We need a tilting rice kettle for canteen kitchens that already have a steam boiler. They boil rice, dal and vegetables in stockpots, and two people lift each one to empty it. I want one cook to cook, drain and tip a batch alone. It works with 70 litres in it, up to 80 kg, and should hold at least 85 litres to the brim. Steam fit for food arrives on the right at 3 bar, about 40 kg/h, in a fixed pipe with a female Rp 1/2 end. The kitchen's line has its own stop valve, non-return valve and vacuum breaker.

With 70 litres in, it mustn't go over by itself from upright. Empty, it should stay at any angle for washing. It must tip at least 110 degrees, and a drained 50 kg batch may take no more than 150 N of pull. Up to 30 litres of spare water should run to the floor gully within two minutes, through openings no wider than 3.5 mm. A brush must reach every food surface without tools. Our food pans overhang a low dolly, underside 100 mm off the floor and rim at 350 mm, and must go under the lip. The kettle's own rim should be no higher than 1,150 mm.

At rest it gets 900 mm of width and 700 mm of depth, on concrete we can drill. There's an aisle in front and a 400 mm service gap behind, and moving parts may swing into both. Two people carry it in, so keep it under 40 kg. We'd build about 200 a year at a works cost near 600 euros. We're a small stainless fabricator, with no money for press dies or castings.

---

**What the pot has to survive**

The tilting part comes to about 23 kg. With 80 kg in it, that is 1,000 N, or 500 N a bearing. The other cases are 150 N at the lever, 3 bar in the steam passage, and hot water, starch and daily washing. Everything we make is therefore 304 stainless, apart from the bronze rubbing parts.

**1. Steam straight into the water**

A steam jacket keeps steam and food apart. But a second 1.6 mm skin round the dish and 300 mm of wall adds about 9 kg, which takes this 34.7 kg kettle past 40 kg. It also makes a pressure vessel of the pot. The steam is fit for food, so I blow it in under a perforated false bottom. The pot stays open and single-walled.

The pot is 510 mm inside and 496 mm deep, and holds 98 litres. The 1.6 mm shell has a curled rim and two swaged beads. A curl left open underneath would trap dirt, so it is rolled on to the wall and welded shut, about 1.6 m of weld a pot. The dish slopes towards a central drain.

**2. A pivot above the water's centre**

Seventy litres has its centre 78 mm below the pivot. The free surface takes back πr⁴/4 ÷ volume = 47 mm, which leaves a metacentric height of 31 mm. A lower pivot would tip more easily but lose that. At 80 litres only about 12 mm is left. Condensing steam adds about 9 litres between 20 °C and the boil, so for 70 litres the cook must fill to 61.

The lip's corner swings at 347 mm radius, so a 350 mm pan needs the pivot above 697 mm. I set it at 777 mm. That puts the rim at 1,007 mm and leaves room for the drain below.

**3. A plain lever and a steady drag**

A worm gear would hold a full batch at any angle, but it is a costly bought unit. I estimate that a 50 kg batch needs up to 52 N m, plus 19 N m of bearing drag. Rice that clings to 90 degrees of tilt needs more. If it is as heavy as water, its centre lies 104 mm below the pivot: 50 kg × 9.81 × 0.104 m = 51 N m, and the pot adds 12 N m. With the drag that is 82 N m, or over 160 N for a hand 500 mm from the axis. At 610 mm it is 134 N, so a lever will do. It is a solid 27 mm bar, reaching 640 mm from the axis, whose weight also offsets some of the pot's. At 150 N it sees 150 × 587 mm ÷ 1,932 mm³ = 46 MPa.

The empty pot needs about 12 N m to stay put. Each journal runs in a slit bronze liner under a U-clamp, whose rear leg is pulled down by a spring: 570 N at 4 mm of compression. Two bearings × 2 × 1,140 N × 0.2 × 18 mm = 16 N m, and the nuts are set by test to 19 N m.

Upright, a lug behind the left trunnion lands on the bearing seat. Forward, the lever meets the same seat at 127 degrees.

**4. Steam along the tilt axis**

A hose would swing hot beside the cook and wear. Instead the right trunnion is bored and turns round a fixed inlet stub, sealed by three PTFE packing rings. Steam pushes the stub out with 0.3 MPa × 345 mm² = 104 N. Its 25 mm collar bears on a bronze thrust washer, which the packing, follower and gland nut hold in, so it can't blow out.

A 17.2 × 1.6 mm pipe then runs down the wall to the drain neck, above the valve. The smallest bore is 14 mm, where 40 kg/h moves at about 33 m/s at 3 bar, and at up to 120 m/s as it expands towards the open pot. The pipe falls 2 degrees to the neck, so it empties with the pot.

At 3 bar the pipe reaches 143 °C, beside the cook's hands. A channel of perforated 1 mm sheet covers it, 5 mm clear all round. It is welded to the trunnion pad and the drain pad, and stands 3 mm off the wall and dish between them, so that it rinses through.

**5. Hanging a thin wall on two shafts**

500 N acts 74 mm from the wall, a moment of 37 N m. Across a 46 mm shaft that is a couple of 800 N on 1.6 mm sheet. A welded 120 mm pad, 3 mm thick, cuts it to 310 N. A spot face in the pad centres and squares the trunnion.

The left bearing locates the pot with 0.5 mm of float each way. The right one has at least 2 mm, to take up welding error in the span.

**6. Keeping rice in, and letting the strainer out**

The false bottom is a 2 mm disc with 573 holes of 3 mm. It lies on four lugs. Two hooks, slanted 40 degrees, slide under the side lugs, and the disc's weight keeps them there up to 130 degrees of tilt. A pull on the handle, up and to the rear, frees it.

A one-inch ball valve drains the pot. The tail pipe ends 193 mm above the floor and points away from the cook.

**7. A stand that clears lever and pan**

Two side frames of 42.4 × 2.6 mm tube stand 662 mm apart. That leaves 25 mm for a finger between the pipe's guard and the tube; at 650 mm it would be 19. Their upper corners are cut at 45 degrees, because a square corner at rail height would come within about 3 mm of the lowered lever and trap fingers. The front tie's top is at 71.5 mm, under the pan.

The feet need floor anchors: 100 N pushed back on the lever against the upright stop, at 1.35 m, is 135 N m, while the empty kettle resists with under 100 N m.

**Making 200 a year without dies**

- Shell: laser cut, rolled, TIG welded; rim and beads formed between rollers, then the curl's edge welded to the wall. One thickness throughout.
- Dish: spun on a mandrel, hence the generous knuckle and short straight flange.
- False bottom: CNC punched.
- Pads, lugs, hooks, seats, cradles, props and feet: laser cut plate. The trunnion pads are also rolled and spot-faced, and the feet are turned.
- Trunnions, neck, stub, gland parts, end collar and liners: turned, with thread reliefs on the steam trunnion and the neck. Liners, follower and thrust washer are phosphor bronze, since stainless galls on stainless.
- Stand and lever: sawn stock. Tubes are mitred or notched and welded in a jig, with gaps under half a wall.
- Steam pipe, tail pipe, strainer handle and clamps: bent, with straight ends.
- Pipe guard: sheet, laser cut with its holes, folded to a channel, mitred and welded at the corner.
- Bought: ball valve, nuts, washers, set screw and packing. The clamp springs are coiled from stainless wire.
- Welds are dressed and polished.

**Putting it together**

1. Weld pad, neck and lugs to the dish, then the shell.
2. Weld the steam pipe into its trunnion and leak test it. Weld the trunnions to their pads.
3. Weld both pads to the shell with the journals in one fixture, then the pipe to the neck, the guard over the pipe, the lever and the stop lug.
4. Weld the side frames, then join them with the cross ties and feet.
5. Put liners and clamps on the journals and lower the pot, rear clamp legs through their springs. Lock the front legs and set the drag.
6. Fit end collar and nut, then stub, washer, packing, follower and gland nut.
7. Screw on valve and tail pipe, hook in the strainer, and check the swing.

**Against the brief**

- Volume: met, 98 litres against 85.
- Stable upright with 70 litres: met, 31 mm of metacentric height from the water alone.
- Empty pot stays put: to be tested with the new valve on, 19 N m set against about 12 as drawn, or 16 with a valve 1 kg heavier.
- Tilt: met, 127 degrees against 110.
- Pull: to be tested; estimated at 97 to 116 N, depending on how the rice slumps, and at 134 N if it clings to 90 degrees. A drain valve 1 kg heavier would make that 140 N. The batch's weight on the liners adds 3 N to each figure.
- Draining: to be tested with rice. Clear water at 0.25 m of head runs at about 0.65 L/s, so 30 litres take 46 s.
- Openings: met as drawn. Holes are 3 mm, and the edge gap is 2.1 mm at most with the disc pushed aside. Dish and lugs may widen that by 1.4 mm before it passes 3.5, so their tolerances must be set to suit.
- Cleaning: partly missed. A brush reaches the pot and the strainer, which lifts out without tools, but the steam passage, from stub to neck, and the valve's ball can only be flushed. A hygienic butterfly valve in clamps that open by hand must replace the ball valve, at a higher price. It hangs 373 mm below the pivot, where each added kilogram puts up to 3.7 N m on the empty pot's balance and 6 N on the pull. Its make, weight and length are still to be worked out, and with them the clamp ends of the neck and tail pipe. Is flushing enough for the steam passage, which would otherwise need such clamps at both ends of the pipe and a gland that opens by hand?
- Pan: met for height, since the lip stays 430 mm up; reach to be tested. The dolly's castors must stay outside the front tie, and at full tilt the lip draws back almost under the pivot, so the pan must overhang the tie by over 200 mm. Do yours reach that far past the dolly?
- Rim height: met, 1,007 mm against 1,150.
- Floor space: met, 801 × 580 mm of the 900 × 700. The tail pipe swings 594 mm behind the pivot, which takes 304 mm of the 400 mm service gap.
- Steam connection: met, R 1/2.
- Mass: met as drawn, 34.7 kg against 40, summed from the pieces. The lock, the new valve and the steam trunnion's cover are still to be weighed, and may add less than 5.3 kg together.
- Cost: not costed. The single wall, lever, stock tube and lack of dies serve it, but the whole kettle, with lock, new valve and cover, must still be priced against the 600 euros.

Trade-offs, and what must change before release. The model below doesn't yet have the lock, the hygienic valve or the steam trunnion's cover:

- Holding a batch safely is missed: without a tilt lock the cook holds it while pouring, and past 80 litres a push can spill it forward. The pot must get a lock that holds it upright and at pouring angles, even brimful. Still to be worked out are the moment it must hold at each angle, and a catch that the cook's free hand can work from the aisle.
- The steam trunnion, gland nut and inlet stub get as hot as the steam pipe, and the pipe's guard stops short of them. A cover must keep hands off them and still let the gland nut be tightened; its shape is still to be worked out.
- Water stands in the steam passage when steam is off, so the kitchen's non-return valve matters.
- The clamp springs have little reserve and mustn't be tightened to hold a batch.
- The rim may go about 9 mm oval under a full pot; this needs a test. How far the journals then tilt in their liners, which have 0.08 mm of play, must be worked out too.

design.py (build123d, millimetres) builds the pieces and their assembly, and ends with product, the parts list, where each made piece names the folder of its shop programs. Its other words: bodies: what moves as one, the first standing still; joins: how the copies of a body hold; joints: a tree, each at 0 in the pose drawn; holds_by: the pair that keeps a setting, or hand, or load; stops: copies that meet at the end of a range; order: each copy with the way it comes from, and how far; show: about six seconds of the product at work; stands: false if it is held, hung or bolted down; mounted: what a wall, door or bench holds; carries: the load of its use; yearly: how many are made in a year; spec: the ratings, loads, sizes and flows of such a product.

FILE: design.py
from math import acos, asin, atan2, cos, degrees, hypot, pi, radians, sin, sqrt, tan

from build123d import *


# Stand; the dressed weld fillets are left off
SPAN, DEPTH, PIVOT_Z = 662, 490, 777
TUBE_D, FRONT_KNEE_Z, REAR_KNEE_Z, RAIL_Z, SLOPE = 42.4, 500, 560, 660, 45
TIE_D, TIE_Z, FRONT_TIE_Z = 19, 110, 62  # the front tie lies low, to let a pan under the lip
TUBE_WALL, TIE_WALL = 2.6, 1.5
VENT_D, VENT_AT = 3, 60  # under each tie, to let the air out in welding
FOOT_D, FOOT_T, BOSS_D, BOSS_H = 90, 4, 56, 2
ANCHOR_D, ANCHOR_R, ANCHORS, ANCHOR_TURN = 9, 36, 3, 50  # for M8 floor anchors
SOCKET_D, SOCKET_DEPTH, FOOT_BORE = 43, 1.5, 20  # the socket locates the leg, the bore vents it
PLATE_T, SEAT_L, SEAT_W, SEAT_T, SEAT_DROP, SEAT_INSET = 6, 140, 25, 8, 36, 4

# Bearings: each U-clamp has its front leg locked to the seat, and a spring pulls its rear leg down with about 570 N on the dry liner (friction 0.2).
# There is no tilt lock: the hand holds a batch while it pours
CLAMP_D, CLAMP_PITCH, NUT_AF, NUT_H = 8, 1.25, 13, 6.8  # ISO 4032 M8
INSERT_D, INSERT_TOP_D, INSERT_H = 12.2, 10.4, 2.4  # collar of ISO 7040 M8
WASHER_D, WASHER_BORE, WASHER_T = 16, 8.4, 1.6  # ISO 7089 M8
SPRING_D, SPRING_WIRE, SPRING_COILS, SPRING_FREE, SPRING_L = 18, 3.5, 3, 27, 23
CLAMP_FRONT, CLAMP_REAR, CLAMP_THREAD, CLAMP_HOLE = 56, 81, 32, 9
CRADLE_W, KEY_W, KEY_H = 30, 3.5, 2
LINER_BORE, LINER_D, LINER_FLANGE_D, LINER_W, LINER_GROOVE_W, SLIT_W = 36, 42, 44, 10, 6.4, 5
JOURNAL_PLAY, END_FLOAT, SPAN_FLOAT = 0.08, 0.5, 2  # the left bearing locates the pot, the right one takes up the error of the span

# Pot: heights are along its own axis, from the pivot
TILT = 48  # from upright, toward the cook
POT_R, RIM_H, SEAM_H, CURL_R, CURL_ANGLE = 255, 230, -190, 1.6, 298  # the curl is drawn 0.1 off the wall, and its weld closes that
BEAD_HS, BEAD_W, BEAD_RISE = (130, -135), 10, 1.2
WALL = 1.6  # 16 SWG
DISH_FLANGE, KNUCKLE_R, CROWN_R, DISH_FLAT_R, OUTLET_D = 10, 40, 500, 62, 50
PAD_D, PAD_T, SPOT_D, SPOT_DEPTH, PAD_HOLE = 120, 3, 46.2, 1.5, 30

# False bottom
DISC_D, DISC_H, RINGS, RING_STEP, HOLE_PITCH, HOLE_D, DIMPLE_D = 485, -228, 12, 17.5, 15, 3, 5
DISC_T = 2
LUGS, LUG_T, LUG_NOSE_R, LUG_NOSE_H, LUG_ROOT_R, LUG_HEEL_R = 4, 3, 195, 6, 207, 240
CATCH_T, CATCH_R, CATCH_H, CATCH_HEEL, CATCH_SLANT, CATCH_PLAY, CATCH_ROUND = 3, 201, 15, 40, 40, 0.5, 1
BOW_D, BOW_W, BOW_H, BOW_R, BOW_Y = 6, 90, 36, 12, -222  # the handle, on the margin nearest the cook

# Trunnions and lever
TRUNNION_D, EDGE = 46, 0.5
COLLAR_L, COLLAR_CONE, END_NUT_AF, END_NUT_H = 12, 7, 30, 18  # ISO 4032 M20
STUD_D, STUD_PITCH, STUD_L, STUD_THREAD, COLLAR_BORE = 20, 2.5, 33, 25, 20.5
LEVER_D, LEVER_L, LEVER_ROUND, LEVER_X, LEVER_LEAN = 27, 640, 6, -309, 19  # it leans back from the pot's axis
STOP_X, STOP_W, STOP_ANGLE, STOP_REACH = -321.5, 18, 40, 58

# Steam gland. The stop valve, non-return valve and vacuum breaker that keep rice water from running back belong to the kitchen's supply line
PIPE_TAPER = 1 / 16  # of ISO 7-1 threads, which wedge tight and seal with PTFE tape
STUB_D, STUB_PITCH, STUB_GAUGE, STUB_THREAD, STUB_L = 20.96, 1.814, 8.2, 15, 95  # R1/2
FLATS_AF, FLATS_AT, FLATS_L = 18, 48, 12  # a spanner holds the stub here while the supply is screwed on
GLAND_NUT_L, GLAND_NUT_CHAMFER, GLAND_HEX_AF, GLAND_HEX_L = 20, 2.5, 27, 6
GLAND_D, GLAND_PITCH, GLAND_THREAD, GLAND_NUT_DEPTH, GLAND_NUT_HOLE = 35, 1.5, 12.5, 16, 22  # M35 x 1.5
RELIEF_W, RELIEF_DEPTH = 3, 1.2
STUB_BORE, STUB_COLLAR_D, STUB_COLLAR_L, STUB_PASS = 14, 25, 3, 21.2
BOX_D, BOX_DEPTH, BOX_PLAY, RECESS_D, RECESS_DEPTH, STEAM_BORE = 29, 21, 0.2, 25.5, 4, 16
BOX_LEAD, BOX_LEAD_ANGLE, THRUST_T, FOLLOWER_L = 1.5, 20, 3, 13
SET_D, SET_PITCH, SET_L, SET_KEY, SET_SOCKET, SET_AT = 4, 0.7, 5, 2, 1.5, 7  # the M4 set screw that locks the gland nut
TIP_D, TIP_OUT, TIP_IN = 1.9, 0.9, 1  # its brass tip
PACKINGS, PACKING_SECTION, PACKING_T = 3, 4, 3.2  # square braid as wide as the box's annulus, and its length when the gland is drawn up

# Steam pipe and drain
PIPE_D, PIPE_WALL, PIPE_BEND_R, PIPE_START, PORT_D = 17.2, 1.6, 65, 15, 17.8  # 3/8 inch pipe
PIPE_X, PIPE_FALL = 270, 2  # it empties into the neck
GUARD_T, GUARD_GAP, GUARD_TOP, GUARD_HOLE, GUARD_PITCH = 1, 5, -28, 6, 12  # the guard passes the stand with 25 for a finger
GUARD_RUN, GUARD_DROP = (157, 19), (-155, 20)  # middle and number of its holes, along the dish and down the wall
NECK_FLANGE_D, NECK_FLANGE_L, NECK_TAPER_L, NECK_D, NECK_L, NECK_PORT = 58, 4, 18, 42, 62, 42
NECK_PLUG_D, NECK_MOUTH_D, DRAIN_BORE = 49.8, 45, 25
DRAIN_D, DRAIN_PITCH, DRAIN_GAUGE, DRAIN_ENGAGED = 33.25, 2.309, 10.4, 14  # R1, drawn up one and a half turns past hand tight
DRAIN_THREAD, DRAIN_RELIEF_W, DRAIN_RELIEF_D = 17, 5, 30
TAIL_D, TAIL_WALL, TAIL_TOP, TAIL_BEND, TAIL_BEND_R, TAIL_END = 33.7, 3.2, 60, 30, 100, 90  # 1 inch pipe of the medium series, for threading
VALVE_L, VALVE_DEEP, VALVE_AF, VALVE_BALL, VALVE_STEM, VALVE_H, VALVE_REACH = 74, 16, 40, 35, 10, 57, 115

# Worked out
MITRE = SLOPE / 2
LEG_Z = FOOT_T + BOSS_H - SOCKET_DEPTH
FRONT_LEG_L, REAR_LEG_L = FRONT_KNEE_Z - LEG_Z, REAR_KNEE_Z - LEG_Z
FRONT_SLOPE_L, REAR_SLOPE_L = [(RAIL_Z - z) / sin(radians(SLOPE)) for z in (FRONT_KNEE_Z, REAR_KNEE_Z)]
RAIL_Y = -DEPTH / 2 + FRONT_SLOPE_L * cos(radians(SLOPE))
RAIL_L = DEPTH - (FRONT_SLOPE_L + REAR_SLOPE_L) * cos(radians(SLOPE))
SEAT_Z = PIVOT_Z - SEAT_DROP - SEAT_T
PROP_H = SEAT_Z - RAIL_Z
JOURNAL_D = LINER_BORE - JOURNAL_PLAY
CLAMP_R = (LINER_D + CLAMP_D) / 2
SHELL_R = POT_R + WALL
CURL_H = RIM_H - CURL_R - WALL
KNUCKLE = (POT_R - KNUCKLE_R, SEAM_H - DISH_FLANGE)
CROWN_ANGLE = degrees(asin((KNUCKLE[0] - DISH_FLAT_R) / (CROWN_R - KNUCKLE_R)))
CROWN = (DISH_FLAT_R, KNUCKLE[1] + (CROWN_R - KNUCKLE_R) * cos(radians(CROWN_ANGLE)))
FLOOR_H = CROWN[1] - CROWN_R
RING_HOLES = [(k * RING_STEP, round(2 * pi * k * RING_STEP / HOLE_PITCH)) for k in range(1, RINGS + 1)]
PAD_R = SHELL_R + PAD_T
TRUNNION_X = PAD_R - SPOT_DEPTH
BODY_L, STEAM_BODY_L = [(SPAN - LINER_W) / 2 - play - TRUNNION_X for play in (END_FLOAT, SPAN_FLOAT)]
JOURNAL_END, STEAM_JOURNAL_END = [(SPAN + LINER_W) / 2 + play - TRUNNION_X for play in (END_FLOAT, SPAN_FLOAT)]
STEAM_TRUNNION_L = STEAM_JOURNAL_END + RELIEF_W + GLAND_THREAD
BOX_FLOOR = STEAM_TRUNNION_L - BOX_DEPTH
FOLLOWER_AT = BOX_FLOOR + THRUST_T + PACKINGS * PACKING_T
GLAND_NUT_AT = FOLLOWER_AT + FOLLOWER_L - GLAND_NUT_DEPTH
BOX_MOUTH = BOX_D + 2 * BOX_LEAD * tan(radians(BOX_LEAD_ANGLE))
STUB_TIP_D = STUB_D - STUB_GAUGE * PIPE_TAPER
DRAIN_L = DRAIN_THREAD + DRAIN_RELIEF_W
PIPE_BORE = PIPE_D - 2 * PIPE_WALL
PORT_FLOOR = PIPE_START + (PORT_D - PIPE_D) / 2 / tan(radians(118 / 2))  # the pipe's end sits in the drill's cone
PIPE_RUN = PIPE_X - PIPE_START
PIPE_END = NECK_PORT - FLOOR_H - PIPE_START
PIPE_DROP = PIPE_END - PIPE_RUN * tan(radians(PIPE_FALL))
NECK_PLUG_L = WALL + PAD_T
GUARD_W = PIPE_D + 2 * (GUARD_GAP + GUARD_T)
GUARD_X = PIPE_X + GUARD_W / 2
GUARD_H = FLOOR_H - NECK_PORT - GUARD_W / 2
VALVE_AT = FLOOR_H - NECK_L - DRAIN_L + DRAIN_ENGAGED - VALVE_L / 2
UP = (Align.CENTER, Align.CENTER, Align.MIN)


def polar(centre, radius, angle):
    return (centre[0] + radius * cos(radians(angle)), centre[1] + radius * sin(radians(angle)))


def rim(part, diameter, z):
    """The circular edge of that diameter at that height."""
    return part.edges().filter_by(GeomType.CIRCLE).filter_by(lambda e: abs(2 * e.radius - diameter) + abs(e.arc_center.Z - z) < 0.01)


def ring(outside, bore, length):
    with BuildPart() as part:
        Cylinder(outside / 2, length, align=UP)
        Hole(bore / 2)
    return part.part


def drilled(diameter, length, point_angle):
    """The room of a blind hole, with the drill's point below the origin."""
    with BuildPart() as hole:
        Cylinder(diameter / 2, length, align=UP)
        Cone(0, diameter / 2, diameter / 2 / tan(radians(point_angle / 2)), align=(Align.CENTER, Align.CENTER, Align.MAX))
    return hole.part


def mitred_tube(length, start):
    """Stand tube along X; its +Y side is the outside of the frame."""
    with BuildPart() as tube:
        with BuildSketch(Plane.YZ.offset(-TUBE_D)):
            Circle(TUBE_D / 2)
            Circle(TUBE_D / 2 - TUBE_WALL, mode=Mode.SUBTRACT)
        extrude(amount=length + 2 * TUBE_D)
        split(bisect_by=Plane((0, 0, 0), z_dir=(1, tan(radians(start)), 0)))
        split(bisect_by=Plane((length, 0, 0), z_dir=(-1, tan(radians(MITRE)), 0)))
    return tube.part


def tie(length):
    """Tube along X between the axes of two legs, notched to fit them."""
    with BuildPart() as tube:
        with BuildSketch(Plane.YZ):
            Circle(TIE_D / 2)
            Circle(TIE_D / 2 - TIE_WALL, mode=Mode.SUBTRACT)
        extrude(amount=length)
        with Locations((0, 0), (length, 0)):
            Cylinder(TUBE_D / 2, 2 * TIE_D, rotation=(0, 0, 90), mode=Mode.SUBTRACT)
        with Locations((VENT_AT, 0, -TIE_D)):
            Cylinder(VENT_D / 2, TIE_D, align=UP, mode=Mode.SUBTRACT)
    return tube.part


def make_front_leg():
    return mitred_tube(FRONT_LEG_L, 0)


def make_rear_leg():
    return mitred_tube(REAR_LEG_L, 0)


def make_front_slope():
    return mitred_tube(FRONT_SLOPE_L, MITRE)


def make_rear_slope():
    return mitred_tube(REAR_SLOPE_L, MITRE)


def make_top_rail():
    return mitred_tube(RAIL_L, MITRE)


def make_cross_tie():
    return tie(SPAN)


def make_side_tie():
    return tie(DEPTH)


def make_foot():
    with BuildPart() as foot:
        Cylinder(FOOT_D / 2, FOOT_T, align=UP)
        Cylinder(BOSS_D / 2, FOOT_T + BOSS_H, align=UP)
        chamfer(rim(foot, FOOT_D, FOOT_T) + rim(foot, BOSS_D, FOOT_T + BOSS_H), EDGE)
        with Locations((0, 0, FOOT_T + BOSS_H)):
            CounterBoreHole(FOOT_BORE / 2, SOCKET_D / 2, SOCKET_DEPTH)
        with PolarLocations(ANCHOR_R, ANCHORS):
            Hole(ANCHOR_D / 2)
    return foot.part


def make_seat_prop():
    """Stands on the top rail, whose axis is the origin."""
    with BuildPart() as prop:
        with BuildSketch():
            with Locations((SEAT_INSET, 0)):
                Rectangle(SEAT_W, PROP_H, align=(Align.CENTER, Align.MIN))
            Circle(TUBE_D / 2, mode=Mode.SUBTRACT)
        extrude(amount=PLATE_T)
    return prop.part


def make_bearing_seat():
    """The left one stops the pot: upright under the stop lug, and tipped right over under the lever."""
    with BuildPart() as seat:
        with Locations((SEAT_INSET, 0)):
            Box(SEAT_W, SEAT_L, SEAT_T, align=UP)
        with GridLocations(0, 2 * CLAMP_R, 1, 2):
            Hole(CLAMP_HOLE / 2)
    return seat.part


def make_cradle():
    """Carries the liner, whose axis is the origin; a key in the liner's slit keeps it from turning."""
    with BuildPart() as cradle:
        with BuildSketch():
            Rectangle(CRADLE_W, SEAT_DROP, align=(Align.CENTER, Align.MAX))
            Circle(LINER_D / 2, mode=Mode.SUBTRACT)
            with Locations((0, -LINER_D / 2)):
                Rectangle(KEY_W, 2 * KEY_H)
        extrude(amount=PLATE_T)
    return cradle.part


def make_bearing_liner():
    """It runs dry, and is slit so that the U-clamp closes it on the journal and the pot stays where it is put."""
    with BuildPart() as liner:
        add(ring(LINER_FLANGE_D, LINER_BORE, LINER_W))
        with Locations((0, 0, (LINER_W - LINER_GROOVE_W) / 2)):  # for cradle and clamp
            add(ring(2 * LINER_D, LINER_D, LINER_GROOVE_W), mode=Mode.SUBTRACT)
        Box(LINER_D, SLIT_W, LINER_W, align=(Align.MIN, Align.CENTER, Align.MIN), mode=Mode.SUBTRACT)
    return liner.part


def make_u_clamp():
    with BuildPart() as clamp:
        with BuildLine():
            Line((CLAMP_R, -CLAMP_REAR), (CLAMP_R, 0))
            CenterArc((0, 0), CLAMP_R, 0, 180)
            Line((-CLAMP_R, 0), (-CLAMP_R, -CLAMP_FRONT))
        with BuildSketch(Plane((CLAMP_R, -CLAMP_REAR, 0), z_dir=(0, 1, 0))):
            Circle(CLAMP_D / 2)
        sweep()
    return clamp.part


def make_clamp_spring():
    """Drawn at its fitted length."""
    return ring(SPRING_D, SPRING_D - 2 * SPRING_WIRE, SPRING_L)


def make_clamp_nut():
    with BuildPart() as nut:
        add(hex_nut(CLAMP_D, NUT_AF, NUT_H))
        with Locations((0, 0, NUT_H)):  # nylon insert
            Cone(INSERT_D / 2, INSERT_TOP_D / 2, INSERT_H, align=UP)
        Hole(CLAMP_D / 2)
    return nut.part


def make_shell():
    """Rolled and butt welded; the rim is curled on to the wall and welded shut, and two stiffening beads are swaged out."""
    curl = (SHELL_R + CURL_R, CURL_H)
    with BuildPart() as shell:
        with BuildSketch(Plane.XZ):
            with BuildLine():
                for r, curl_r in ((POT_R, CURL_R + WALL), (SHELL_R, CURL_R)):
                    below = SEAM_H
                    for h in sorted(BEAD_HS):
                        Line((r, below), (r, h - BEAD_W / 2))
                        ThreePointArc((r, h - BEAD_W / 2), (r + BEAD_RISE, h), (r, h + BEAD_W / 2))
                        below = h + BEAD_W / 2
                    Line((r, below), (r, CURL_H))
                    CenterArc(curl, curl_r, 180, -CURL_ANGLE)
                Line(polar(curl, CURL_R, 180 - CURL_ANGLE), polar(curl, CURL_R + WALL, 180 - CURL_ANGLE))
                Line((POT_R, SEAM_H), (SHELL_R, SEAM_H))
            make_face()
        revolve(axis=Axis.Z)
    return shell.part


def make_dished_bottom():
    with BuildPart() as dish:
        with BuildSketch(Plane.XZ):
            with BuildLine():
                for t in (0, WALL):
                    Line((OUTLET_D / 2, FLOOR_H - t), (DISH_FLAT_R, FLOOR_H - t))
                    CenterArc(CROWN, CROWN_R + t, -90, CROWN_ANGLE)
                    CenterArc(KNUCKLE, KNUCKLE_R + t, 0, CROWN_ANGLE - 90)
                    Line((POT_R + t, KNUCKLE[1]), (POT_R + t, SEAM_H))
                Line((OUTLET_D / 2, FLOOR_H), (OUTLET_D / 2, FLOOR_H - WALL))
                Line((POT_R, SEAM_H), (SHELL_R, SEAM_H))
            make_face()
        revolve(axis=Axis.Z)
    return dish.part


def make_trunnion_pad():
    """A round blank, rolled to the shell. A spot face centres the trunnion and sets it square; it is welded from behind too, through the hole."""
    half_width = SHELL_R * sin(PAD_D / (2 * SHELL_R + PAD_T))
    with BuildPart(mode=Mode.PRIVATE) as patch:
        with BuildSketch(Plane.YZ.offset(POT_R / 2)):
            Ellipse(half_width, PAD_D / 2)
        extrude(amount=POT_R)
        Cylinder(SHELL_R, 2 * PAD_D, rotation=(0, 0, 180), mode=Mode.INTERSECT)
    with BuildPart() as pad:
        thicken(patch.faces().filter_by(GeomType.CYLINDER), PAD_T)
        with Locations(Plane.YZ.offset(PAD_R)):
            CounterBoreHole(PAD_HOLE / 2, SPOT_D / 2, SPOT_DEPTH, 2 * PAD_T)
    return pad.part


def make_drain_pad():
    return ring(PAD_D, OUTLET_D, PAD_T)


def make_false_bottom():
    with BuildPart() as hole:  # punched, with a coined countersink
        Cylinder(HOLE_D / 2, DISC_T, align=UP)
        with Locations((0, 0, DISC_T - (DIMPLE_D - HOLE_D) / 2)):
            Cone(HOLE_D / 2, HOLE_D / 2 + DISC_T, DISC_T, align=UP)
    with BuildPart() as disc:
        Cylinder(DISC_D / 2, DISC_T, align=UP)
        with Locations((0, 0), *[polar((0, 0), r, 360 * k / count) for r, count in RING_HOLES for k in range(count)]):
            add(hole.part, mode=Mode.SUBTRACT)
    return disc.part


def make_strainer_lug():
    """Stands in the dish; the false bottom lies on it, and on the two at the sides a catch hooks under the nose."""
    root = polar(CROWN, CROWN_R, -degrees(acos((LUG_ROOT_R - CROWN[0]) / CROWN_R)))
    blend, heel = [polar(KNUCKLE, KNUCKLE_R, angle) for angle in (CROWN_ANGLE - 90, -degrees(acos((LUG_HEEL_R - KNUCKLE[0]) / KNUCKLE_R)))]
    with BuildPart() as lug:
        with BuildSketch():
            with BuildLine():
                Polyline(heel, (LUG_HEEL_R, DISC_H), (LUG_NOSE_R, DISC_H), (LUG_NOSE_R, DISC_H - LUG_NOSE_H), (LUG_ROOT_R, DISC_H - LUG_NOSE_H), root)
                RadiusArc(root, blend, -CROWN_R)
                RadiusArc(blend, heel, -KNUCKLE_R)
            make_face()
        extrude(amount=LUG_T / 2, both=True)
    return lug.part


def make_strainer_catch():
    """A slanted hook that slides down under a lug, toward the cook. The false bottom can leave only up and to the rear, so that its own weight
    keeps it hooked to 130 degrees of tilt, and a pull on the handle frees it. The origin is over the lug."""
    top, tip = [(LUG_T / 2 + CATCH_PLAY + (y + LUG_NOSE_H) * tan(radians(CATCH_SLANT)), y) for y in (0, -CATCH_H)]
    with BuildPart() as catch:
        with BuildSketch() as outline:
            Polygon(top, tip, (CATCH_HEEL, -CATCH_H), (CATCH_HEEL, 0), align=None)
            fillet(outline.vertices().group_by(Axis.Y)[0], CATCH_ROUND)
        extrude(amount=CATCH_T / 2, both=True)
    return catch.part


def make_strainer_handle():
    with BuildPart() as bow:
        with BuildLine(Plane.XZ):
            FilletPolyline((-BOW_W / 2, 0), (-BOW_W / 2, BOW_H), (BOW_W / 2, BOW_H), (BOW_W / 2, 0), radius=BOW_R)
        with BuildSketch():
            with Locations((-BOW_W / 2, 0)):
                Circle(BOW_D / 2)
        sweep()
    return bow.part

def make_lever_trunnion():
    with BuildPart() as trunnion:
        Cylinder(TRUNNION_D / 2, BODY_L, align=UP)
        Cylinder(JOURNAL_D / 2, JOURNAL_END, align=UP)
        Cylinder(STUD_D / 2, JOURNAL_END + STUD_L, align=UP)
        chamfer(rim(trunnion, TRUNNION_D, BODY_L) + rim(trunnion, JOURNAL_D, JOURNAL_END), EDGE)
        chamfer(rim(trunnion, STUD_D, JOURNAL_END + STUD_L), 0.7 * STUD_PITCH)
    return trunnion.part


def make_stop_lug():
    """On the lever trunnion, whose axis is the origin; its foot lands flat on the seat when the pot is upright."""
    with BuildPart() as lug:
        with BuildSketch():
            Rectangle(2 * STOP_REACH, STOP_W, rotation=-STOP_ANGLE, align=(Align.MIN, Align.CENTER))
            Rectangle(STOP_REACH, SEAT_DROP, align=(Align.MIN, Align.MAX), mode=Mode.INTERSECT)
            Circle(TRUNNION_D / 2, mode=Mode.SUBTRACT)
        extrude(amount=PLATE_T)
    return lug.part


def make_end_collar():
    with BuildPart() as collar:
        add(ring(TRUNNION_D, COLLAR_BORE, COLLAR_L))
        chamfer(rim(collar, TRUNNION_D, COLLAR_L), COLLAR_CONE)
    return collar.part

def make_steam_trunnion():
    with BuildPart() as trunnion:
        Cylinder(TRUNNION_D / 2, STEAM_BODY_L, align=UP)
        Cylinder(JOURNAL_D / 2, STEAM_JOURNAL_END, align=UP)
        Cylinder(GLAND_D / 2 - RELIEF_DEPTH, STEAM_TRUNNION_L, align=UP)
        with Locations((0, 0, STEAM_JOURNAL_END + RELIEF_W)):
            Cylinder(GLAND_D / 2, GLAND_THREAD, align=UP)
        chamfer(rim(trunnion, TRUNNION_D, STEAM_BODY_L) + rim(trunnion, JOURNAL_D, STEAM_JOURNAL_END), EDGE)
        chamfer(rim(trunnion, GLAND_D, STEAM_TRUNNION_L), 2 * EDGE)
        with Locations((0, 0, STEAM_TRUNNION_L)):  # stuffing box, and room for the stub's collar
            CounterBoreHole(RECESS_D / 2, BOX_D / 2, BOX_DEPTH, BOX_DEPTH + RECESS_DEPTH)
            Cone(BOX_D / 2, BOX_MOUTH / 2, BOX_LEAD, align=(Align.CENTER, Align.CENTER, Align.MAX), mode=Mode.SUBTRACT)
        with Locations((0, 0, PIPE_X - TRUNNION_X)):  # the steam bore and the side port meet here
            add(drilled(STEAM_BORE, STEAM_TRUNNION_L, 140), mode=Mode.SUBTRACT)
            add(drilled(PIPE_BORE, TRUNNION_D, 118), rotation=(0, 90, 0), mode=Mode.SUBTRACT)
            with Locations((PORT_FLOOR, 0, 0)):
                add(drilled(PORT_D, TRUNNION_D, 118), rotation=(0, 90, 0), mode=Mode.SUBTRACT)
    return trunnion.part


def make_inlet_stub():
    with BuildPart() as stub:
        Cylinder(STUB_COLLAR_D / 2, STUB_COLLAR_L, align=UP)
        Cylinder(STUB_D / 2, STUB_L - STUB_GAUGE, align=UP)
        with Locations((0, 0, STUB_L - STUB_GAUGE)):
            Cone(STUB_D / 2, STUB_TIP_D / 2, STUB_GAUGE, align=UP)
        chamfer(rim(stub, STUB_TIP_D, STUB_L), 3 * EDGE)
        Hole(STUB_BORE / 2)
        with Locations((0, 0, FLATS_AT)), GridLocations(0, FLATS_AF + STUB_D, 1, 2):
            Box(STUB_D, STUB_D, FLATS_L, mode=Mode.SUBTRACT)
    return stub.part


def make_thrust_washer():
    return ring(BOX_D - BOX_PLAY, STUB_PASS, THRUST_T)


def make_packing_ring():
    """Drawn at its free length; the follower squeezes it by a fifth, against box and stub."""
    return ring(BOX_D, STUB_D, PACKING_SECTION)


def make_gland_follower():
    return ring(BOX_D - BOX_PLAY, STUB_PASS, FOLLOWER_L)


def make_gland_nut():
    with BuildPart() as nut:
        Cylinder(TRUNNION_D / 2, GLAND_NUT_L, align=UP)
        chamfer(rim(nut, TRUNNION_D, GLAND_NUT_L), GLAND_NUT_CHAMFER)
        chamfer(rim(nut, TRUNNION_D, 0), EDGE)
        with BuildSketch(Plane.XY.offset(GLAND_NUT_L)):
            RegularPolygon(GLAND_HEX_AF / 2, 6, major_radius=False)
        extrude(amount=GLAND_HEX_L)
        Hole(GLAND_NUT_HOLE / 2)
        Cylinder(GLAND_D / 2, GLAND_NUT_DEPTH, align=UP, mode=Mode.SUBTRACT)
        with Locations(Location((0, 0, SET_AT), (0, 90, 0))):
            Cylinder(SET_D / 2, TRUNNION_D, align=UP, mode=Mode.SUBTRACT)
    return nut.part


def make_set_screw():
    with BuildPart() as screw:
        with Locations((0, 0, TIP_OUT)):
            Cylinder(SET_D / 2, SET_L - TIP_OUT, align=UP)
        chamfer(screw.edges().filter_by(GeomType.CIRCLE), 0.6 * SET_PITCH)
        add(make_set_screw_tip(), mode=Mode.SUBTRACT)
        with BuildSketch(Plane.XY.offset(SET_L)):
            RegularPolygon(SET_KEY / 2, 6, major_radius=False)
        extrude(amount=-SET_SOCKET, mode=Mode.SUBTRACT)
    return screw.part


def make_set_screw_tip():
    with BuildPart() as tip:
        Cylinder(TIP_D / 2, TIP_OUT + TIP_IN, align=UP)
    return tip.part


def make_lever():
    """Z runs from the trunnion's axis."""
    with BuildPart() as lever:
        Cylinder(LEVER_D / 2, LEVER_L, align=UP)  # solid, to offset some of the pot's weight
        fillet(rim(lever, LEVER_D, LEVER_L), LEVER_ROUND)
        Cylinder(TRUNNION_D / 2, 2 * LEVER_D, rotation=(0, 90, 0), mode=Mode.SUBTRACT)
    return lever.part


def make_downpipe():
    with BuildPart() as pipe:
        with BuildLine(Plane.XZ):
            FilletPolyline((0, 0), (0, -PIPE_DROP), (-PIPE_RUN, -PIPE_END), radius=PIPE_BEND_R)
        with BuildSketch():
            Circle(PIPE_D / 2)
            Circle(PIPE_BORE / 2, mode=Mode.SUBTRACT)
        sweep()
    return pipe.part


def make_pipe_guard():
    """A channel folded from perforated sheet, drawn about the pot's axis and open to the pot. It stands on two pads, clear of wall and dish."""
    off = WALL + PAD_T
    corner = (Align.MAX, Align.CENTER, Align.MIN)
    with BuildPart(mode=Mode.PRIVATE) as pot:  # as large as its pads
        with BuildSketch(Plane.XZ):
            with BuildLine():
                CenterArc(CROWN, CROWN_R + off, -90, CROWN_ANGLE)
                CenterArc(KNUCKLE, KNUCKLE_R + off, 0, CROWN_ANGLE - 90)
                Polyline((PAD_R, KNUCKLE[1]), (PAD_R, 0), (0, 0), (0, FLOOR_H - off), (DISH_FLAT_R, FLOOR_H - off))
            make_face()
        revolve(axis=Axis.Z)
    with BuildPart() as guard:
        with Locations((GUARD_X, 0, GUARD_H)):
            Box(GUARD_X, GUARD_W, GUARD_TOP - GUARD_H, align=corner)
        with Locations((GUARD_X - GUARD_T, 0, GUARD_H + GUARD_T)):
            Box(GUARD_X, GUARD_W - 2 * GUARD_T, GUARD_TOP - GUARD_H, align=corner, mode=Mode.SUBTRACT)
        add(pot.part, mode=Mode.SUBTRACT)
        Cylinder(NECK_FLANGE_D / 2 + PAD_T, 3 * POT_R, mode=Mode.SUBTRACT)  # room for the neck and its weld
        for plane, middle, columns, rows in (
                (Plane.XZ.offset(-GUARD_W), (GUARD_RUN[0], GUARD_H + 2 * GUARD_PITCH), GUARD_RUN[1], 3),
                (Plane.XZ.offset(-GUARD_W), ((PAD_R + GUARD_X) / 2, GUARD_DROP[0]), 1, GUARD_DROP[1]),
                (Plane.YZ.offset(GUARD_X - 2 * GUARD_T), (0, GUARD_DROP[0]), 2, GUARD_DROP[1]),
                (Plane.XY.offset(GUARD_H - GUARD_T), (GUARD_RUN[0], 0), GUARD_RUN[1], 2)):
            with BuildSketch(plane):
                with Locations(middle), GridLocations(GUARD_PITCH, GUARD_PITCH, columns, rows):
                    Circle(GUARD_HOLE / 2)
            extrude(amount=2 * GUARD_W, mode=Mode.SUBTRACT)
    return guard.part


def make_drain_neck():
    """Z runs down from the floor of the dish. The taper thread is drawn at its gauge diameter."""
    flange_end, end = NECK_PLUG_L + NECK_FLANGE_L, NECK_L + DRAIN_L
    with BuildPart() as neck:
        with BuildSketch(Plane.XZ):
            Polygon((NECK_MOUTH_D / 2, 0), (NECK_PLUG_D / 2, 0), (NECK_PLUG_D / 2, NECK_PLUG_L), (NECK_FLANGE_D / 2, NECK_PLUG_L), (NECK_FLANGE_D / 2, flange_end),
                    (NECK_D / 2, flange_end + NECK_TAPER_L), (NECK_D / 2, NECK_L), (DRAIN_RELIEF_D / 2, NECK_L),
                    (DRAIN_RELIEF_D / 2, NECK_L + DRAIN_RELIEF_W), (DRAIN_D / 2, NECK_L + DRAIN_RELIEF_W), (DRAIN_D / 2, end),
                    (DRAIN_BORE / 2, end), (DRAIN_BORE / 2, flange_end + NECK_TAPER_L), align=None)
        revolve(axis=Axis.Z)
        chamfer(rim(neck, DRAIN_D, end), 3 * EDGE)
        with Locations(Location((0, 0, NECK_PORT), (0, 90, 0))):
            Cylinder(PORT_D / 2, NECK_D, align=UP, mode=Mode.SUBTRACT)
    return neck.part


def make_tail_pipe():
    """Leads the hot water down past the valve's handle and away from the cook. Z runs down from its threaded end."""
    with BuildPart() as pipe:
        with BuildLine(Plane.XZ):
            top = Line((0, 0), (0, TAIL_TOP))
            bend = JernArc(top @ 1, top % 1, TAIL_BEND_R, -TAIL_BEND)
            Line(bend @ 1, bend @ 1 + (bend % 1) * TAIL_END)
        with BuildSketch():
            Circle(TAIL_D / 2)
            Circle(TAIL_D / 2 - TAIL_WALL, mode=Mode.SUBTRACT)
        sweep()
        add(ring(2 * TAIL_D, DRAIN_D, DRAIN_THREAD), mode=Mode.SUBTRACT)  # R1, cut with a pipe die; its taper is left off
    return pipe.part


def make_valve_body():
    with BuildPart() as body:
        Cylinder(VALVE_BALL / 2 + 2.5, VALVE_L - 2 * VALVE_DEEP - 1, rotation=(0, 90, 0))
        chamfer(body.edges().filter_by(GeomType.CIRCLE), 1.5)
        for side in (-1, 1):
            with BuildSketch(Plane.YZ.offset(side * VALVE_L / 2)):
                RegularPolygon(VALVE_AF / 2, 6, major_radius=False)
            extrude(amount=-side * (VALVE_DEEP + 1))
        Cylinder(VALVE_STEM / 2 + 3.5, 0.66 * VALVE_H, align=UP)
        Cylinder(DRAIN_BORE / 2, VALVE_L, rotation=(0, 90, 0), mode=Mode.SUBTRACT)
        with GridLocations(VALVE_L - VALVE_DEEP, 0, 2, 1):
            Cylinder(DRAIN_D / 2, VALVE_DEEP, rotation=(0, 90, 0), mode=Mode.SUBTRACT)
        Sphere(VALVE_BALL / 2 + 0.15, mode=Mode.SUBTRACT)
        Cylinder(VALVE_STEM / 2 + 0.1, VALVE_H, align=UP, mode=Mode.SUBTRACT)
    return body.part


def make_valve_handle():
    """Ball, stem and lever of the bought valve."""
    low, thick, wide, grip = 0.66 * VALVE_H + 0.3, 3.4, 19, 81
    with BuildPart() as handle:
        Sphere(VALVE_BALL / 2)
        Cylinder(VALVE_STEM / 2, low + 2 * thick + 2, align=UP)
        Cylinder(DRAIN_BORE / 2, VALVE_L, rotation=(0, 90, 0), mode=Mode.SUBTRACT)
        with BuildSketch(Plane.XZ):
            with BuildLine():
                FilletPolyline((-wide / 2, low + thick / 2), (0.7 * wide, low + thick / 2), (1.6 * wide, VALVE_H - thick), (VALVE_REACH - 1, VALVE_H - thick), radius=thick)
            trace(line_width=thick)
        extrude(amount=wide / 2, both=True)
        with BuildSketch(Plane.YZ.offset(VALVE_REACH)):  # sleeve
            with Locations((0, VALVE_H - thick)):
                RectangleRounded(wide + 3, 2 * thick, 0.9 * thick)
        extrude(amount=-grip)
        with BuildSketch(Plane.XY.offset(low + thick)):
            RegularPolygon(0.8 * VALVE_STEM, 6, major_radius=False)
        extrude(amount=0.55 * VALVE_STEM)
    return handle.part


def hex_nut(thread, flats, height):
    with BuildPart() as nut:
        Cylinder(flats / sqrt(3), height, align=UP)
        chamfer(nut.edges().filter_by(GeomType.CIRCLE), flats / sqrt(3) - flats / 2)
        with BuildSketch():
            RegularPolygon(flats / 2, 6, major_radius=False)
        extrude(amount=height, mode=Mode.INTERSECT)
        Hole(thread / 2)
    return nut.part


def along(x, y, z, rise, way):
    """A place in a side frame, heading up at that angle: to the rear (way 1) or to the front (way -1)."""
    return Plane((x, y, z), x_dir=(0, way * cos(radians(rise)), sin(radians(rise))), z_dir=(way, 0, 0)).location


def across(x, y, z):
    """A place whose Z runs along the pivot and whose Y is up."""
    return Pos(x, y, z) * Plane.YZ.location


SIDES = (-SPAN / 2, SPAN / 2)
INWARD = [Location((x, 0, 0), (0, 0, turn)) for x, turn in zip(SIDES, (0, 180))]
POT = Location((0, 0, PIVOT_Z), (TILT, 0, 0))
LEFT = POT * Location((-TRUNNION_X, 0, 0), (0, -90, 0))
RIGHT = POT * Location((TRUNNION_X, 0, 0), (0, 90, 0))
LEVER = POT * Location((LEVER_X, 0, 0), (-LEVER_LEAN, 0, 0))
SET_SCREW = RIGHT * Location((GLAND_D / 2, 0, GLAND_NUT_AT + SET_AT), (0, 90, 0))
VALVE = POT * Plane((0, 0, VALVE_AT), x_dir=(0, 0, -1), z_dir=(0, -1, 0)).location
TAIL = POT * Plane((0, 0, VALVE_AT - VALVE_L / 2 + DRAIN_ENGAGED), x_dir=(0, 1, 0), z_dir=(0, 0, -1)).location
LUG_PLACES = [POT * Rot(0, 0, 360 * k / LUGS) for k in range(LUGS)]
OVER_SEAT = [Pos(x, -CLAMP_R, SEAT_Z + SEAT_T) for x in SIDES]
UNDER_FRONT, UNDER_REAR = [[Location((x, y, SEAT_Z), (180, 0, 0)) for x in SIDES] for y in (-CLAMP_R, CLAMP_R)]

if __name__ == "__main__":
    foot, front_leg, rear_leg, front_slope, rear_slope = make_foot(), make_front_leg(), make_rear_leg(), make_front_slope(), make_rear_slope()
    rail, cross_tie, side_tie, prop, seat = make_top_rail(), make_cross_tie(), make_side_tie(), make_seat_prop(), make_bearing_seat()
    cradle, liner, u_clamp, pad, packing = make_cradle(), make_bearing_liner(), make_u_clamp(), make_trunnion_pad(), make_packing_ring()
    lug, catch, nut, washer = make_strainer_lug(), make_strainer_catch(), hex_nut(CLAMP_D, NUT_AF, NUT_H), ring(WASHER_D, WASHER_BORE, WASHER_T)
    spring, clamp_nut = make_clamp_spring(), make_clamp_nut()
    assembly = Compound(children=[
        *[Location((x, y, 0), (0, 0, turn if x < 0 else 180 - turn)) * foot for y, turn in ((-DEPTH / 2, ANCHOR_TURN), (DEPTH / 2, -ANCHOR_TURN / 2)) for x in SIDES],  # Foot
        *[along(x, -DEPTH / 2, LEG_Z, 90, 1) * front_leg for x in SIDES],  # Front leg
        *[along(x, DEPTH / 2, LEG_Z, 90, -1) * rear_leg for x in SIDES],  # Rear leg
        *[along(x, -DEPTH / 2, FRONT_KNEE_Z, SLOPE, 1) * front_slope for x in SIDES],  # Front slope
        *[along(x, DEPTH / 2, REAR_KNEE_Z, SLOPE, -1) * rear_slope for x in SIDES],  # Rear slope
        *[along(x, RAIL_Y, RAIL_Z, 0, 1) * rail for x in SIDES],  # Top rail
        *[Pos(-SPAN / 2, y, z) * cross_tie for y, z in ((-DEPTH / 2, FRONT_TIE_Z), (DEPTH / 2, TIE_Z))],  # Cross tie
        *[Location((x, -DEPTH / 2, TIE_Z), (0, 0, 90)) * side_tie for x in SIDES],  # Side tie
        *[side * Location((0, y, RAIL_Z), (90, 0, 0)) * prop for side in INWARD for y in (PLATE_T - SEAT_L / 2, SEAT_L / 2)],  # Seat prop
        *[side * Pos(0, 0, SEAT_Z) * seat for side in INWARD],  # Bearing seat
        *[across(x - PLATE_T / 2, 0, PIVOT_Z) * cradle for x in SIDES],  # Cradle
        *[across(x - LINER_W / 2, 0, PIVOT_Z) * Rot(0, 0, -90) * liner for x in SIDES],  # Bearing liner
        *[across(x, 0, PIVOT_Z) * u_clamp for x in SIDES],  # U-clamp
        *[leg * washer for leg in OVER_SEAT],  # Washer
        *[leg * Pos(0, 0, WASHER_T) * nut for leg in OVER_SEAT],  # Upper nut
        *[leg * spring for leg in UNDER_REAR],  # Clamp spring
        *[leg * Pos(0, 0, SPRING_L) * washer for leg in UNDER_REAR],  # Washer
        *[leg * Pos(0, 0, z) * clamp_nut for legs, z in ((UNDER_FRONT, 0), (UNDER_REAR, SPRING_L + WASHER_T)) for leg in legs],  # Clamp nut
        POT * make_shell(),  # Shell-1
        POT * make_dished_bottom(),  # Dished bottom-1
        *[POT * Rot(0, 0, turn) * pad for turn in (180, 0)],  # Trunnion pad
        POT * Pos(0, 0, FLOOR_H - NECK_PLUG_L) * make_drain_pad(),  # Drain pad-1
        *[place * Rot(90, 0, 0) * lug for place in LUG_PLACES],  # Strainer lug
        POT * Pos(0, 0, DISC_H) * make_false_bottom(),  # False bottom-1
        *[POT * across(x, 0, DISC_H) * catch for x in (-CATCH_R, CATCH_R)],  # Strainer catch
        POT * Pos(0, BOW_Y, DISC_H + DISC_T) * make_strainer_handle(),  # Strainer handle-1
        LEFT * make_lever_trunnion(),  # Lever trunnion-1
        LEFT * Pos(0, 0, JOURNAL_END) * make_end_collar(),  # End collar-1
        LEFT * Pos(0, 0, JOURNAL_END + COLLAR_L) * hex_nut(STUD_D, END_NUT_AF, END_NUT_H),  # End nut-1
        LEVER * make_lever(),  # Lever-1
        POT * across(STOP_X, 0, 0) * make_stop_lug(),  # Stop lug-1
        RIGHT * make_steam_trunnion(),  # Steam trunnion-1
        RIGHT * Pos(0, 0, BOX_FLOOR - STUB_COLLAR_L) * make_inlet_stub(),  # Inlet stub-1
        RIGHT * Pos(0, 0, BOX_FLOOR) * make_thrust_washer(),  # Thrust washer-1
        *[RIGHT * Pos(0, 0, BOX_FLOOR + THRUST_T + (k + 0.5) * PACKING_T - PACKING_SECTION / 2) * packing for k in range(PACKINGS)],  # Packing ring

        RIGHT * Pos(0, 0, FOLLOWER_AT) * make_gland_follower(),  # Gland follower-1
        RIGHT * Pos(0, 0, GLAND_NUT_AT) * make_gland_nut(),  # Gland nut-1
        SET_SCREW * make_set_screw(),  # Set screw-1
        SET_SCREW * make_set_screw_tip(),  # Set screw tip-1
        POT * Pos(PIPE_X, 0, -PIPE_START) * make_downpipe(),  # Downpipe-1
        POT * make_pipe_guard(),  # Pipe guard-1
        POT * Location((0, 0, FLOOR_H), (180, 0, 0)) * make_drain_neck(),  # Drain neck-1
        VALVE * make_valve_body(),  # Valve body-1
        VALVE * Rot(0, 0, -90) * make_valve_handle(),  # Valve handle-1
        TAIL * make_tail_pipe(),  # Tail pipe-1
    ])


def copies(name, count):
    return [f"{name}-{k + 1}" for k in range(count)]


def point(place, *at):
    return list((place * Pos(*at)).position)


def way(place, *toward):
    return list((place * Pos(*toward)).position - place.position)


def made(name, material="stainless steel 304", finish="stainless steel", **more):
    return {name: {"folder": name.lower().replace(" ", "_").replace("-", "_"), "material": material, "finish": finish, **more}}


def thread(male, d, pitch, start, end, **more):
    return {"male": male, "d": d, "pitch": pitch, "from": start, "to": end, **more}


def put(names, toward, travel):
    return {"put": names if isinstance(names, list) else [names], "from": toward, "travel": travel}


def side_frame(n):
    """Welded in a jig on the table."""
    out = [2 * n - 3, 0, 0]
    props = [f"Seat prop-{2 * n - 1}", f"Seat prop-{2 * n}"]
    return {"group": f"side frame {n}", "steps": [
        {"put": [f"Front leg-{n}"]}, put(f"Side tie-{n}", REARWARD, 30), put(f"Rear leg-{n}", REARWARD, 30),
        put([f"Front slope-{n}", f"Rear slope-{n}"], out, 60), put(f"Top rail-{n}", ABOVE, 60),
        put(props, ABOVE, 30), put(f"Bearing seat-{n}", ABOVE, 30), put(f"Cradle-{n}", ABOVE, 30)]}


ABOVE, BELOW, LEFTWARD, RIGHTWARD, REARWARD = [0, 0, 1], [0, 0, -1], [-1, 0, 0], [1, 0, 0], [0, 1, 0]
MOUTH, UNDER = way(POT, 0, 0, 1), way(POT, 0, 0, -1)
PIVOT = [0, 0, PIVOT_Z]
LEVER_FLANK = sqrt((LEVER_D / 2) ** 2 - (SPAN / 2 - SEAT_INSET - SEAT_W / 2 + LEVER_X) ** 2)
LEVER_SWING = 90 + degrees(atan2(SEAT_DROP, SEAT_L / 2) - asin(LEVER_FLANK / hypot(SEAT_DROP, SEAT_L / 2)))  # from plumb to a corner of the left seat
TILT_RANGE = [-TILT, round(LEVER_SWING + LEVER_LEAN - TILT, 1)]  # from upright, forward only
EMPTYING = 105  # from upright
UNHOOK = way(POT, 0, *polar((0, 0), CATCH_H - LUG_NOSE_H + 2, 90 - CATCH_SLANT))
STAINLESS = {"material": "stainless steel 304", "finish": "stainless steel"}
DRAIN_VALVE = {"bought": "stainless ball valve Rp1, female, lever, DN 25, PTFE seats, 16 bar, 180 C", "material": "stainless steel 316", "finish": "stainless steel"}
GLAND_LOCK = {"bought": "set screw with brass tip M4 x 5, socket 2"}
PLAIN = ["Foot", "Front leg", "Rear leg", "Front slope", "Rear slope", "Top rail", "Cross tie", "Side tie", "Seat prop", "Bearing seat", "Cradle", "Shell",
         "Dished bottom", "Trunnion pad", "Drain pad", "Strainer lug", "False bottom", "Strainer catch", "Strainer handle", "End collar", "Lever", "Stop lug", "Downpipe", "Pipe guard"]

WELDS = [  # TIG
    *[pair for n in (1, 2) for pair in (
        (f"Foot-{n}", f"Front leg-{n}"), (f"Foot-{n + 2}", f"Rear leg-{n}"), (f"Front leg-{n}", f"Front slope-{n}"), (f"Rear leg-{n}", f"Rear slope-{n}"),
        (f"Front slope-{n}", f"Top rail-{n}"), (f"Rear slope-{n}", f"Top rail-{n}"), (f"Side tie-{n}", f"Front leg-{n}"), (f"Side tie-{n}", f"Rear leg-{n}"),
        ("Cross tie-1", f"Front leg-{n}"), ("Cross tie-2", f"Rear leg-{n}"), (f"Cradle-{n}", f"Bearing seat-{n}"), (f"Trunnion pad-{n}", "Shell-1"))],
    *[(prop, f"{on}-{k // 2 + 1}") for k, prop in enumerate(copies("Seat prop", 4)) for on in ("Top rail", "Bearing seat")],
    *[(lug, "Dished bottom-1") for lug in copies("Strainer lug", LUGS)],
    *[(fitting, "False bottom-1") for fitting in (*copies("Strainer catch", 2), "Strainer handle-1")],
    ("Dished bottom-1", "Shell-1"), ("Drain pad-1", "Dished bottom-1"), ("Drain neck-1", "Dished bottom-1"), ("Drain neck-1", "Drain pad-1"),
    ("Downpipe-1", "Drain neck-1"), ("Downpipe-1", "Steam trunnion-1"),
    ("Pipe guard-1", "Trunnion pad-2"), ("Pipe guard-1", "Drain pad-1"),
    ("Lever trunnion-1", "Trunnion pad-1"), ("Steam trunnion-1", "Trunnion pad-2"), ("Lever-1", "Lever trunnion-1"), ("Stop lug-1", "Lever trunnion-1")]

product = {
    "name": "Tilting steam rice kettle, 98 litres gross",
    "yearly": 200,
    "pieces": {
        **{name: piece for plain in PLAIN for name, piece in made(plain).items()},
        **made("Bearing liner", "phosphor bronze", "bronze"),
        **made("Gland follower", "phosphor bronze", "bronze"),
        **made("Thrust washer", "phosphor bronze", "bronze"),
        **made("U-clamp", threads=[thread(True, CLAMP_D, CLAMP_PITCH, [x, -leg, 0], [x, CLAMP_THREAD - leg, 0]) for x, leg in ((-CLAMP_R, CLAMP_FRONT), (CLAMP_R, CLAMP_REAR))]),
        **made("Clamp spring"),
        **made("Lever trunnion", threads=[thread(True, STUD_D, STUD_PITCH, [0, 0, JOURNAL_END + STUD_L], [0, 0, JOURNAL_END + STUD_L - STUD_THREAD])]),
        **made("Steam trunnion", threads=[thread(True, GLAND_D, GLAND_PITCH, [0, 0, STEAM_TRUNNION_L], [0, 0, STEAM_TRUNNION_L - GLAND_THREAD])]),
        **made("Gland nut", threads=[thread(False, GLAND_D, GLAND_PITCH, [0, 0, 0], [0, 0, GLAND_NUT_DEPTH]),
                                     thread(False, SET_D, SET_PITCH, [TRUNNION_D / 2, 0, SET_AT], [GLAND_D / 2, 0, SET_AT])]),
        **made("Inlet stub", threads=[thread(True, STUB_D, STUB_PITCH, [0, 0, STUB_L], [0, 0, STUB_L - STUB_THREAD], taper="1:16")]),
        **made("Drain neck", threads=[thread(True, DRAIN_D, DRAIN_PITCH, [0, 0, NECK_L + DRAIN_L], [0, 0, NECK_L + DRAIN_RELIEF_W], taper="1:16")]),
        **made("Tail pipe", threads=[thread(True, DRAIN_D, DRAIN_PITCH, [0, 0, 0], [0, 0, DRAIN_THREAD], taper="1:16")]),
        "Upper nut": {"bought": "ISO4032 M8", **STAINLESS},
        "Clamp nut": {"bought": "ISO7040 M8", **STAINLESS},
        "Washer": {"bought": "ISO7089 M8", **STAINLESS},
        "End nut": {"bought": "ISO4032 M20", **STAINLESS},
        "Set screw": {**GLAND_LOCK, **STAINLESS, "grams": 0.25, "threads": [thread(True, SET_D, SET_PITCH, [0, 0, TIP_OUT], [0, 0, SET_L])]},
        "Set screw tip": {**GLAND_LOCK, "material": "brass", "finish": "brass", "grams": 0.05},
        "Packing ring": {"bought": f"gland packing {PACKING_SECTION} mm square, PTFE braid, food grade, 260 C",
                         "material": "braided PTFE cord", "finish": "white plastic", "grams": 2},
        "Valve body": {**DRAIN_VALVE, "grams": 420,
                       "threads": [thread(False, DRAIN_D, DRAIN_PITCH, [s * VALVE_L / 2, 0, 0], [s * (VALVE_L / 2 - VALVE_DEEP), 0, 0]) for s in (-1, 1)]},
        "Valve handle": {**DRAIN_VALVE, "grams": 120},  # its sleeve is plastic
    },
    "bodies": {
        "stand": [],
        "pot": ["Shell-1", "Dished bottom-1", *copies("Trunnion pad", 2), *copies("Strainer lug", LUGS), "False bottom-1", *copies("Strainer catch", 2), "Strainer handle-1",
                "Lever trunnion-1", "End collar-1", "End nut-1", "Lever-1", "Stop lug-1", "Steam trunnion-1", "Thrust washer-1", *copies("Packing ring", PACKINGS),
                "Gland follower-1", "Gland nut-1", "Set screw-1", "Set screw tip-1", "Downpipe-1", "Pipe guard-1", "Drain pad-1", "Drain neck-1", "Valve body-1", "Tail pipe-1"],
        "stub": ["Inlet stub-1"],
        "valve ball": ["Valve handle-1"],
    },
    "joins": [*[[*pair, "weld"] for pair in WELDS],
              *[["False bottom-1", lug, "rests"] for lug in copies("Strainer lug", LUGS)]],
    "joints": [
        {"name": "tilt", "type": "hinge", "on": "stand", "moves": "pot", "at": PIVOT, "axis": RIGHTWARD, "range": TILT_RANGE,
         "holds_by": ["Bearing liner-1", "Lever trunnion-1"]},  # the right liner grips the steam trunnion alike
        {"name": "swivel", "type": "hinge", "on": "pot", "moves": "stub", "at": point(RIGHT, 0, 0, FOLLOWER_AT),
         "axis": RIGHTWARD},  # the supply pipe holds the stub still, and the pot turns round it
        {"name": "drain", "type": "hinge", "on": "pot", "moves": "valve ball", "at": point(VALVE, 0, 0, 0), "axis": way(VALVE, 0, 0, 1), "range": [0, 90],
         "holds_by": ["Valve handle-1", "Valve body-1"]},
    ],
    "stops": [{"joint": "tilt", "at": end, "between": [piece, "Bearing seat-1"]} for end, piece in zip(TILT_RANGE, ("Stop lug-1", "Lever-1"))],
    "order": [
        side_frame(1), side_frame(2),
        {"group": "lever side", "steps": [{"put": ["Lever trunnion-1"]}, put("Trunnion pad-1", RIGHTWARD, 30)]},
        {"group": "steam side", "steps": [  # the pipe is welded all round and leak tested before the pad goes on
            {"put": ["Steam trunnion-1"]}, put("Downpipe-1", UNDER, 30), put("Trunnion pad-2", LEFTWARD, 30)]},
        {"group": "pot", "steps": [
            {"put": ["Dished bottom-1"]}, put("Drain pad-1", UNDER, 20), put("Drain neck-1", UNDER, 30), put(copies("Strainer lug", LUGS), MOUTH, 60), put("Shell-1", MOUTH, 30),
            put("@lever side", LEFTWARD, 30), put("@steam side", RIGHTWARD, 30),  # both journals lie in the V-blocks of one fixture while the pads are welded
            put("Pipe guard-1", way(POT, 1, 0, -1), 30),
            put("Lever-1", way(LEVER, 0, 0, 1), 30), put("Stop lug-1", way(POT, 0, *polar((0, 0), 1, -STOP_ANGLE)), 30),
            put("Bearing liner-1", LEFTWARD, 60), put("Bearing liner-2", RIGHTWARD, 40),
            put(copies("U-clamp", 2), ABOVE, 120), put(copies("Upper nut", 2), BELOW, 40)]},
        {"group": "strainer", "steps": [{"put": ["False bottom-1"]}, put(copies("Strainer catch", 2), UNDER, 20), put("Strainer handle-1", MOUTH, 20)]},
        {"put": copies("Foot", 4)}, put("@side frame 1", ABOVE, 30), put(copies("Cross tie", 2), RIGHTWARD, 30),
        {"put": ["@side frame 2"], "path": [[0, 0, 3], [30, 0, 0]]},
        put(copies("Washer", 2), ABOVE, 40), put("Clamp spring-1", LEFTWARD, 40), put("Clamp spring-2", RIGHTWARD, 40),
        put("@pot", ABOVE, 600),  # the rear legs of the clamps come down through the springs
        *[{"put": [f"{name}-{first + k}"], "path": [[0, 0, -14], [out, 0, 0]]}
          for name, first in (("Clamp nut", 1), ("Washer", 3), ("Clamp nut", 3)) for k, out in enumerate((-60, 60))],
        put("End collar-1", LEFTWARD, 40), put("End nut-1", LEFTWARD, 30),
        *[put(name, RIGHTWARD, 110) for name in ["Inlet stub-1", "Thrust washer-1", *copies("Packing ring", PACKINGS), "Gland follower-1", "Gland nut-1"]],
        put(["Set screw-1", "Set screw tip-1"], UNDER, 10), put(["Valve body-1", "Valve handle-1"], UNDER, 30), put("Tail pipe-1", UNDER, 30),
        {"put": ["@strainer"], "path": [UNHOOK, way(POT, 0, 0, 480)]},
    ],
    "show": [
        {"move": {"tilt": -TILT, "swivel": TILT}, "seconds": 1.2},
        {"move": {"drain": 90}, "seconds": 0.8},
        {"move": {"drain": 0}, "seconds": 0.8},
        {"move": {"tilt": EMPTYING - TILT, "swivel": TILT - EMPTYING}, "seconds": 2},
        {"move": {"tilt": 0, "swivel": 0}, "seconds": 1.2},
    ],
    "stands": False, "mounted": copies("Foot", 4),  # anchored to the floor, which a pull on the lever needs
    "carries": [{"on": ["Shell-1"], "newtons": 1000}],  # a full pot, which hangs by its wall on the pads
    "spec": {
        "mates": [["Inlet stub-1", "R1/2"]],
        "loads": [{"on": "Lever-1", "newtons": 150, "way": way(LEVER, 0, -1, 0), "at": point(LEVER, 0, 0, LEVER_L - 30)},
                  {"in": "Downpipe-1", "bar": 3}],
        "flows": [{"of": "steam", "bar": 3, "in": point(RIGHT, 0, 0, BOX_FLOOR + STUB_L - 20), "out": point(POT, 0, 0, FLOOR_H - 25), "bore": 12},
                  {"of": "water", "bar": 0.06, "in": point(POT, 0, 0, FLOOR_H - 5), "out": point(TAIL, 0, 0, TAIL_TOP),
                   "open": {"drain": 90}, "shut": {"drain": 0}, "bore": 20}],
    },
}
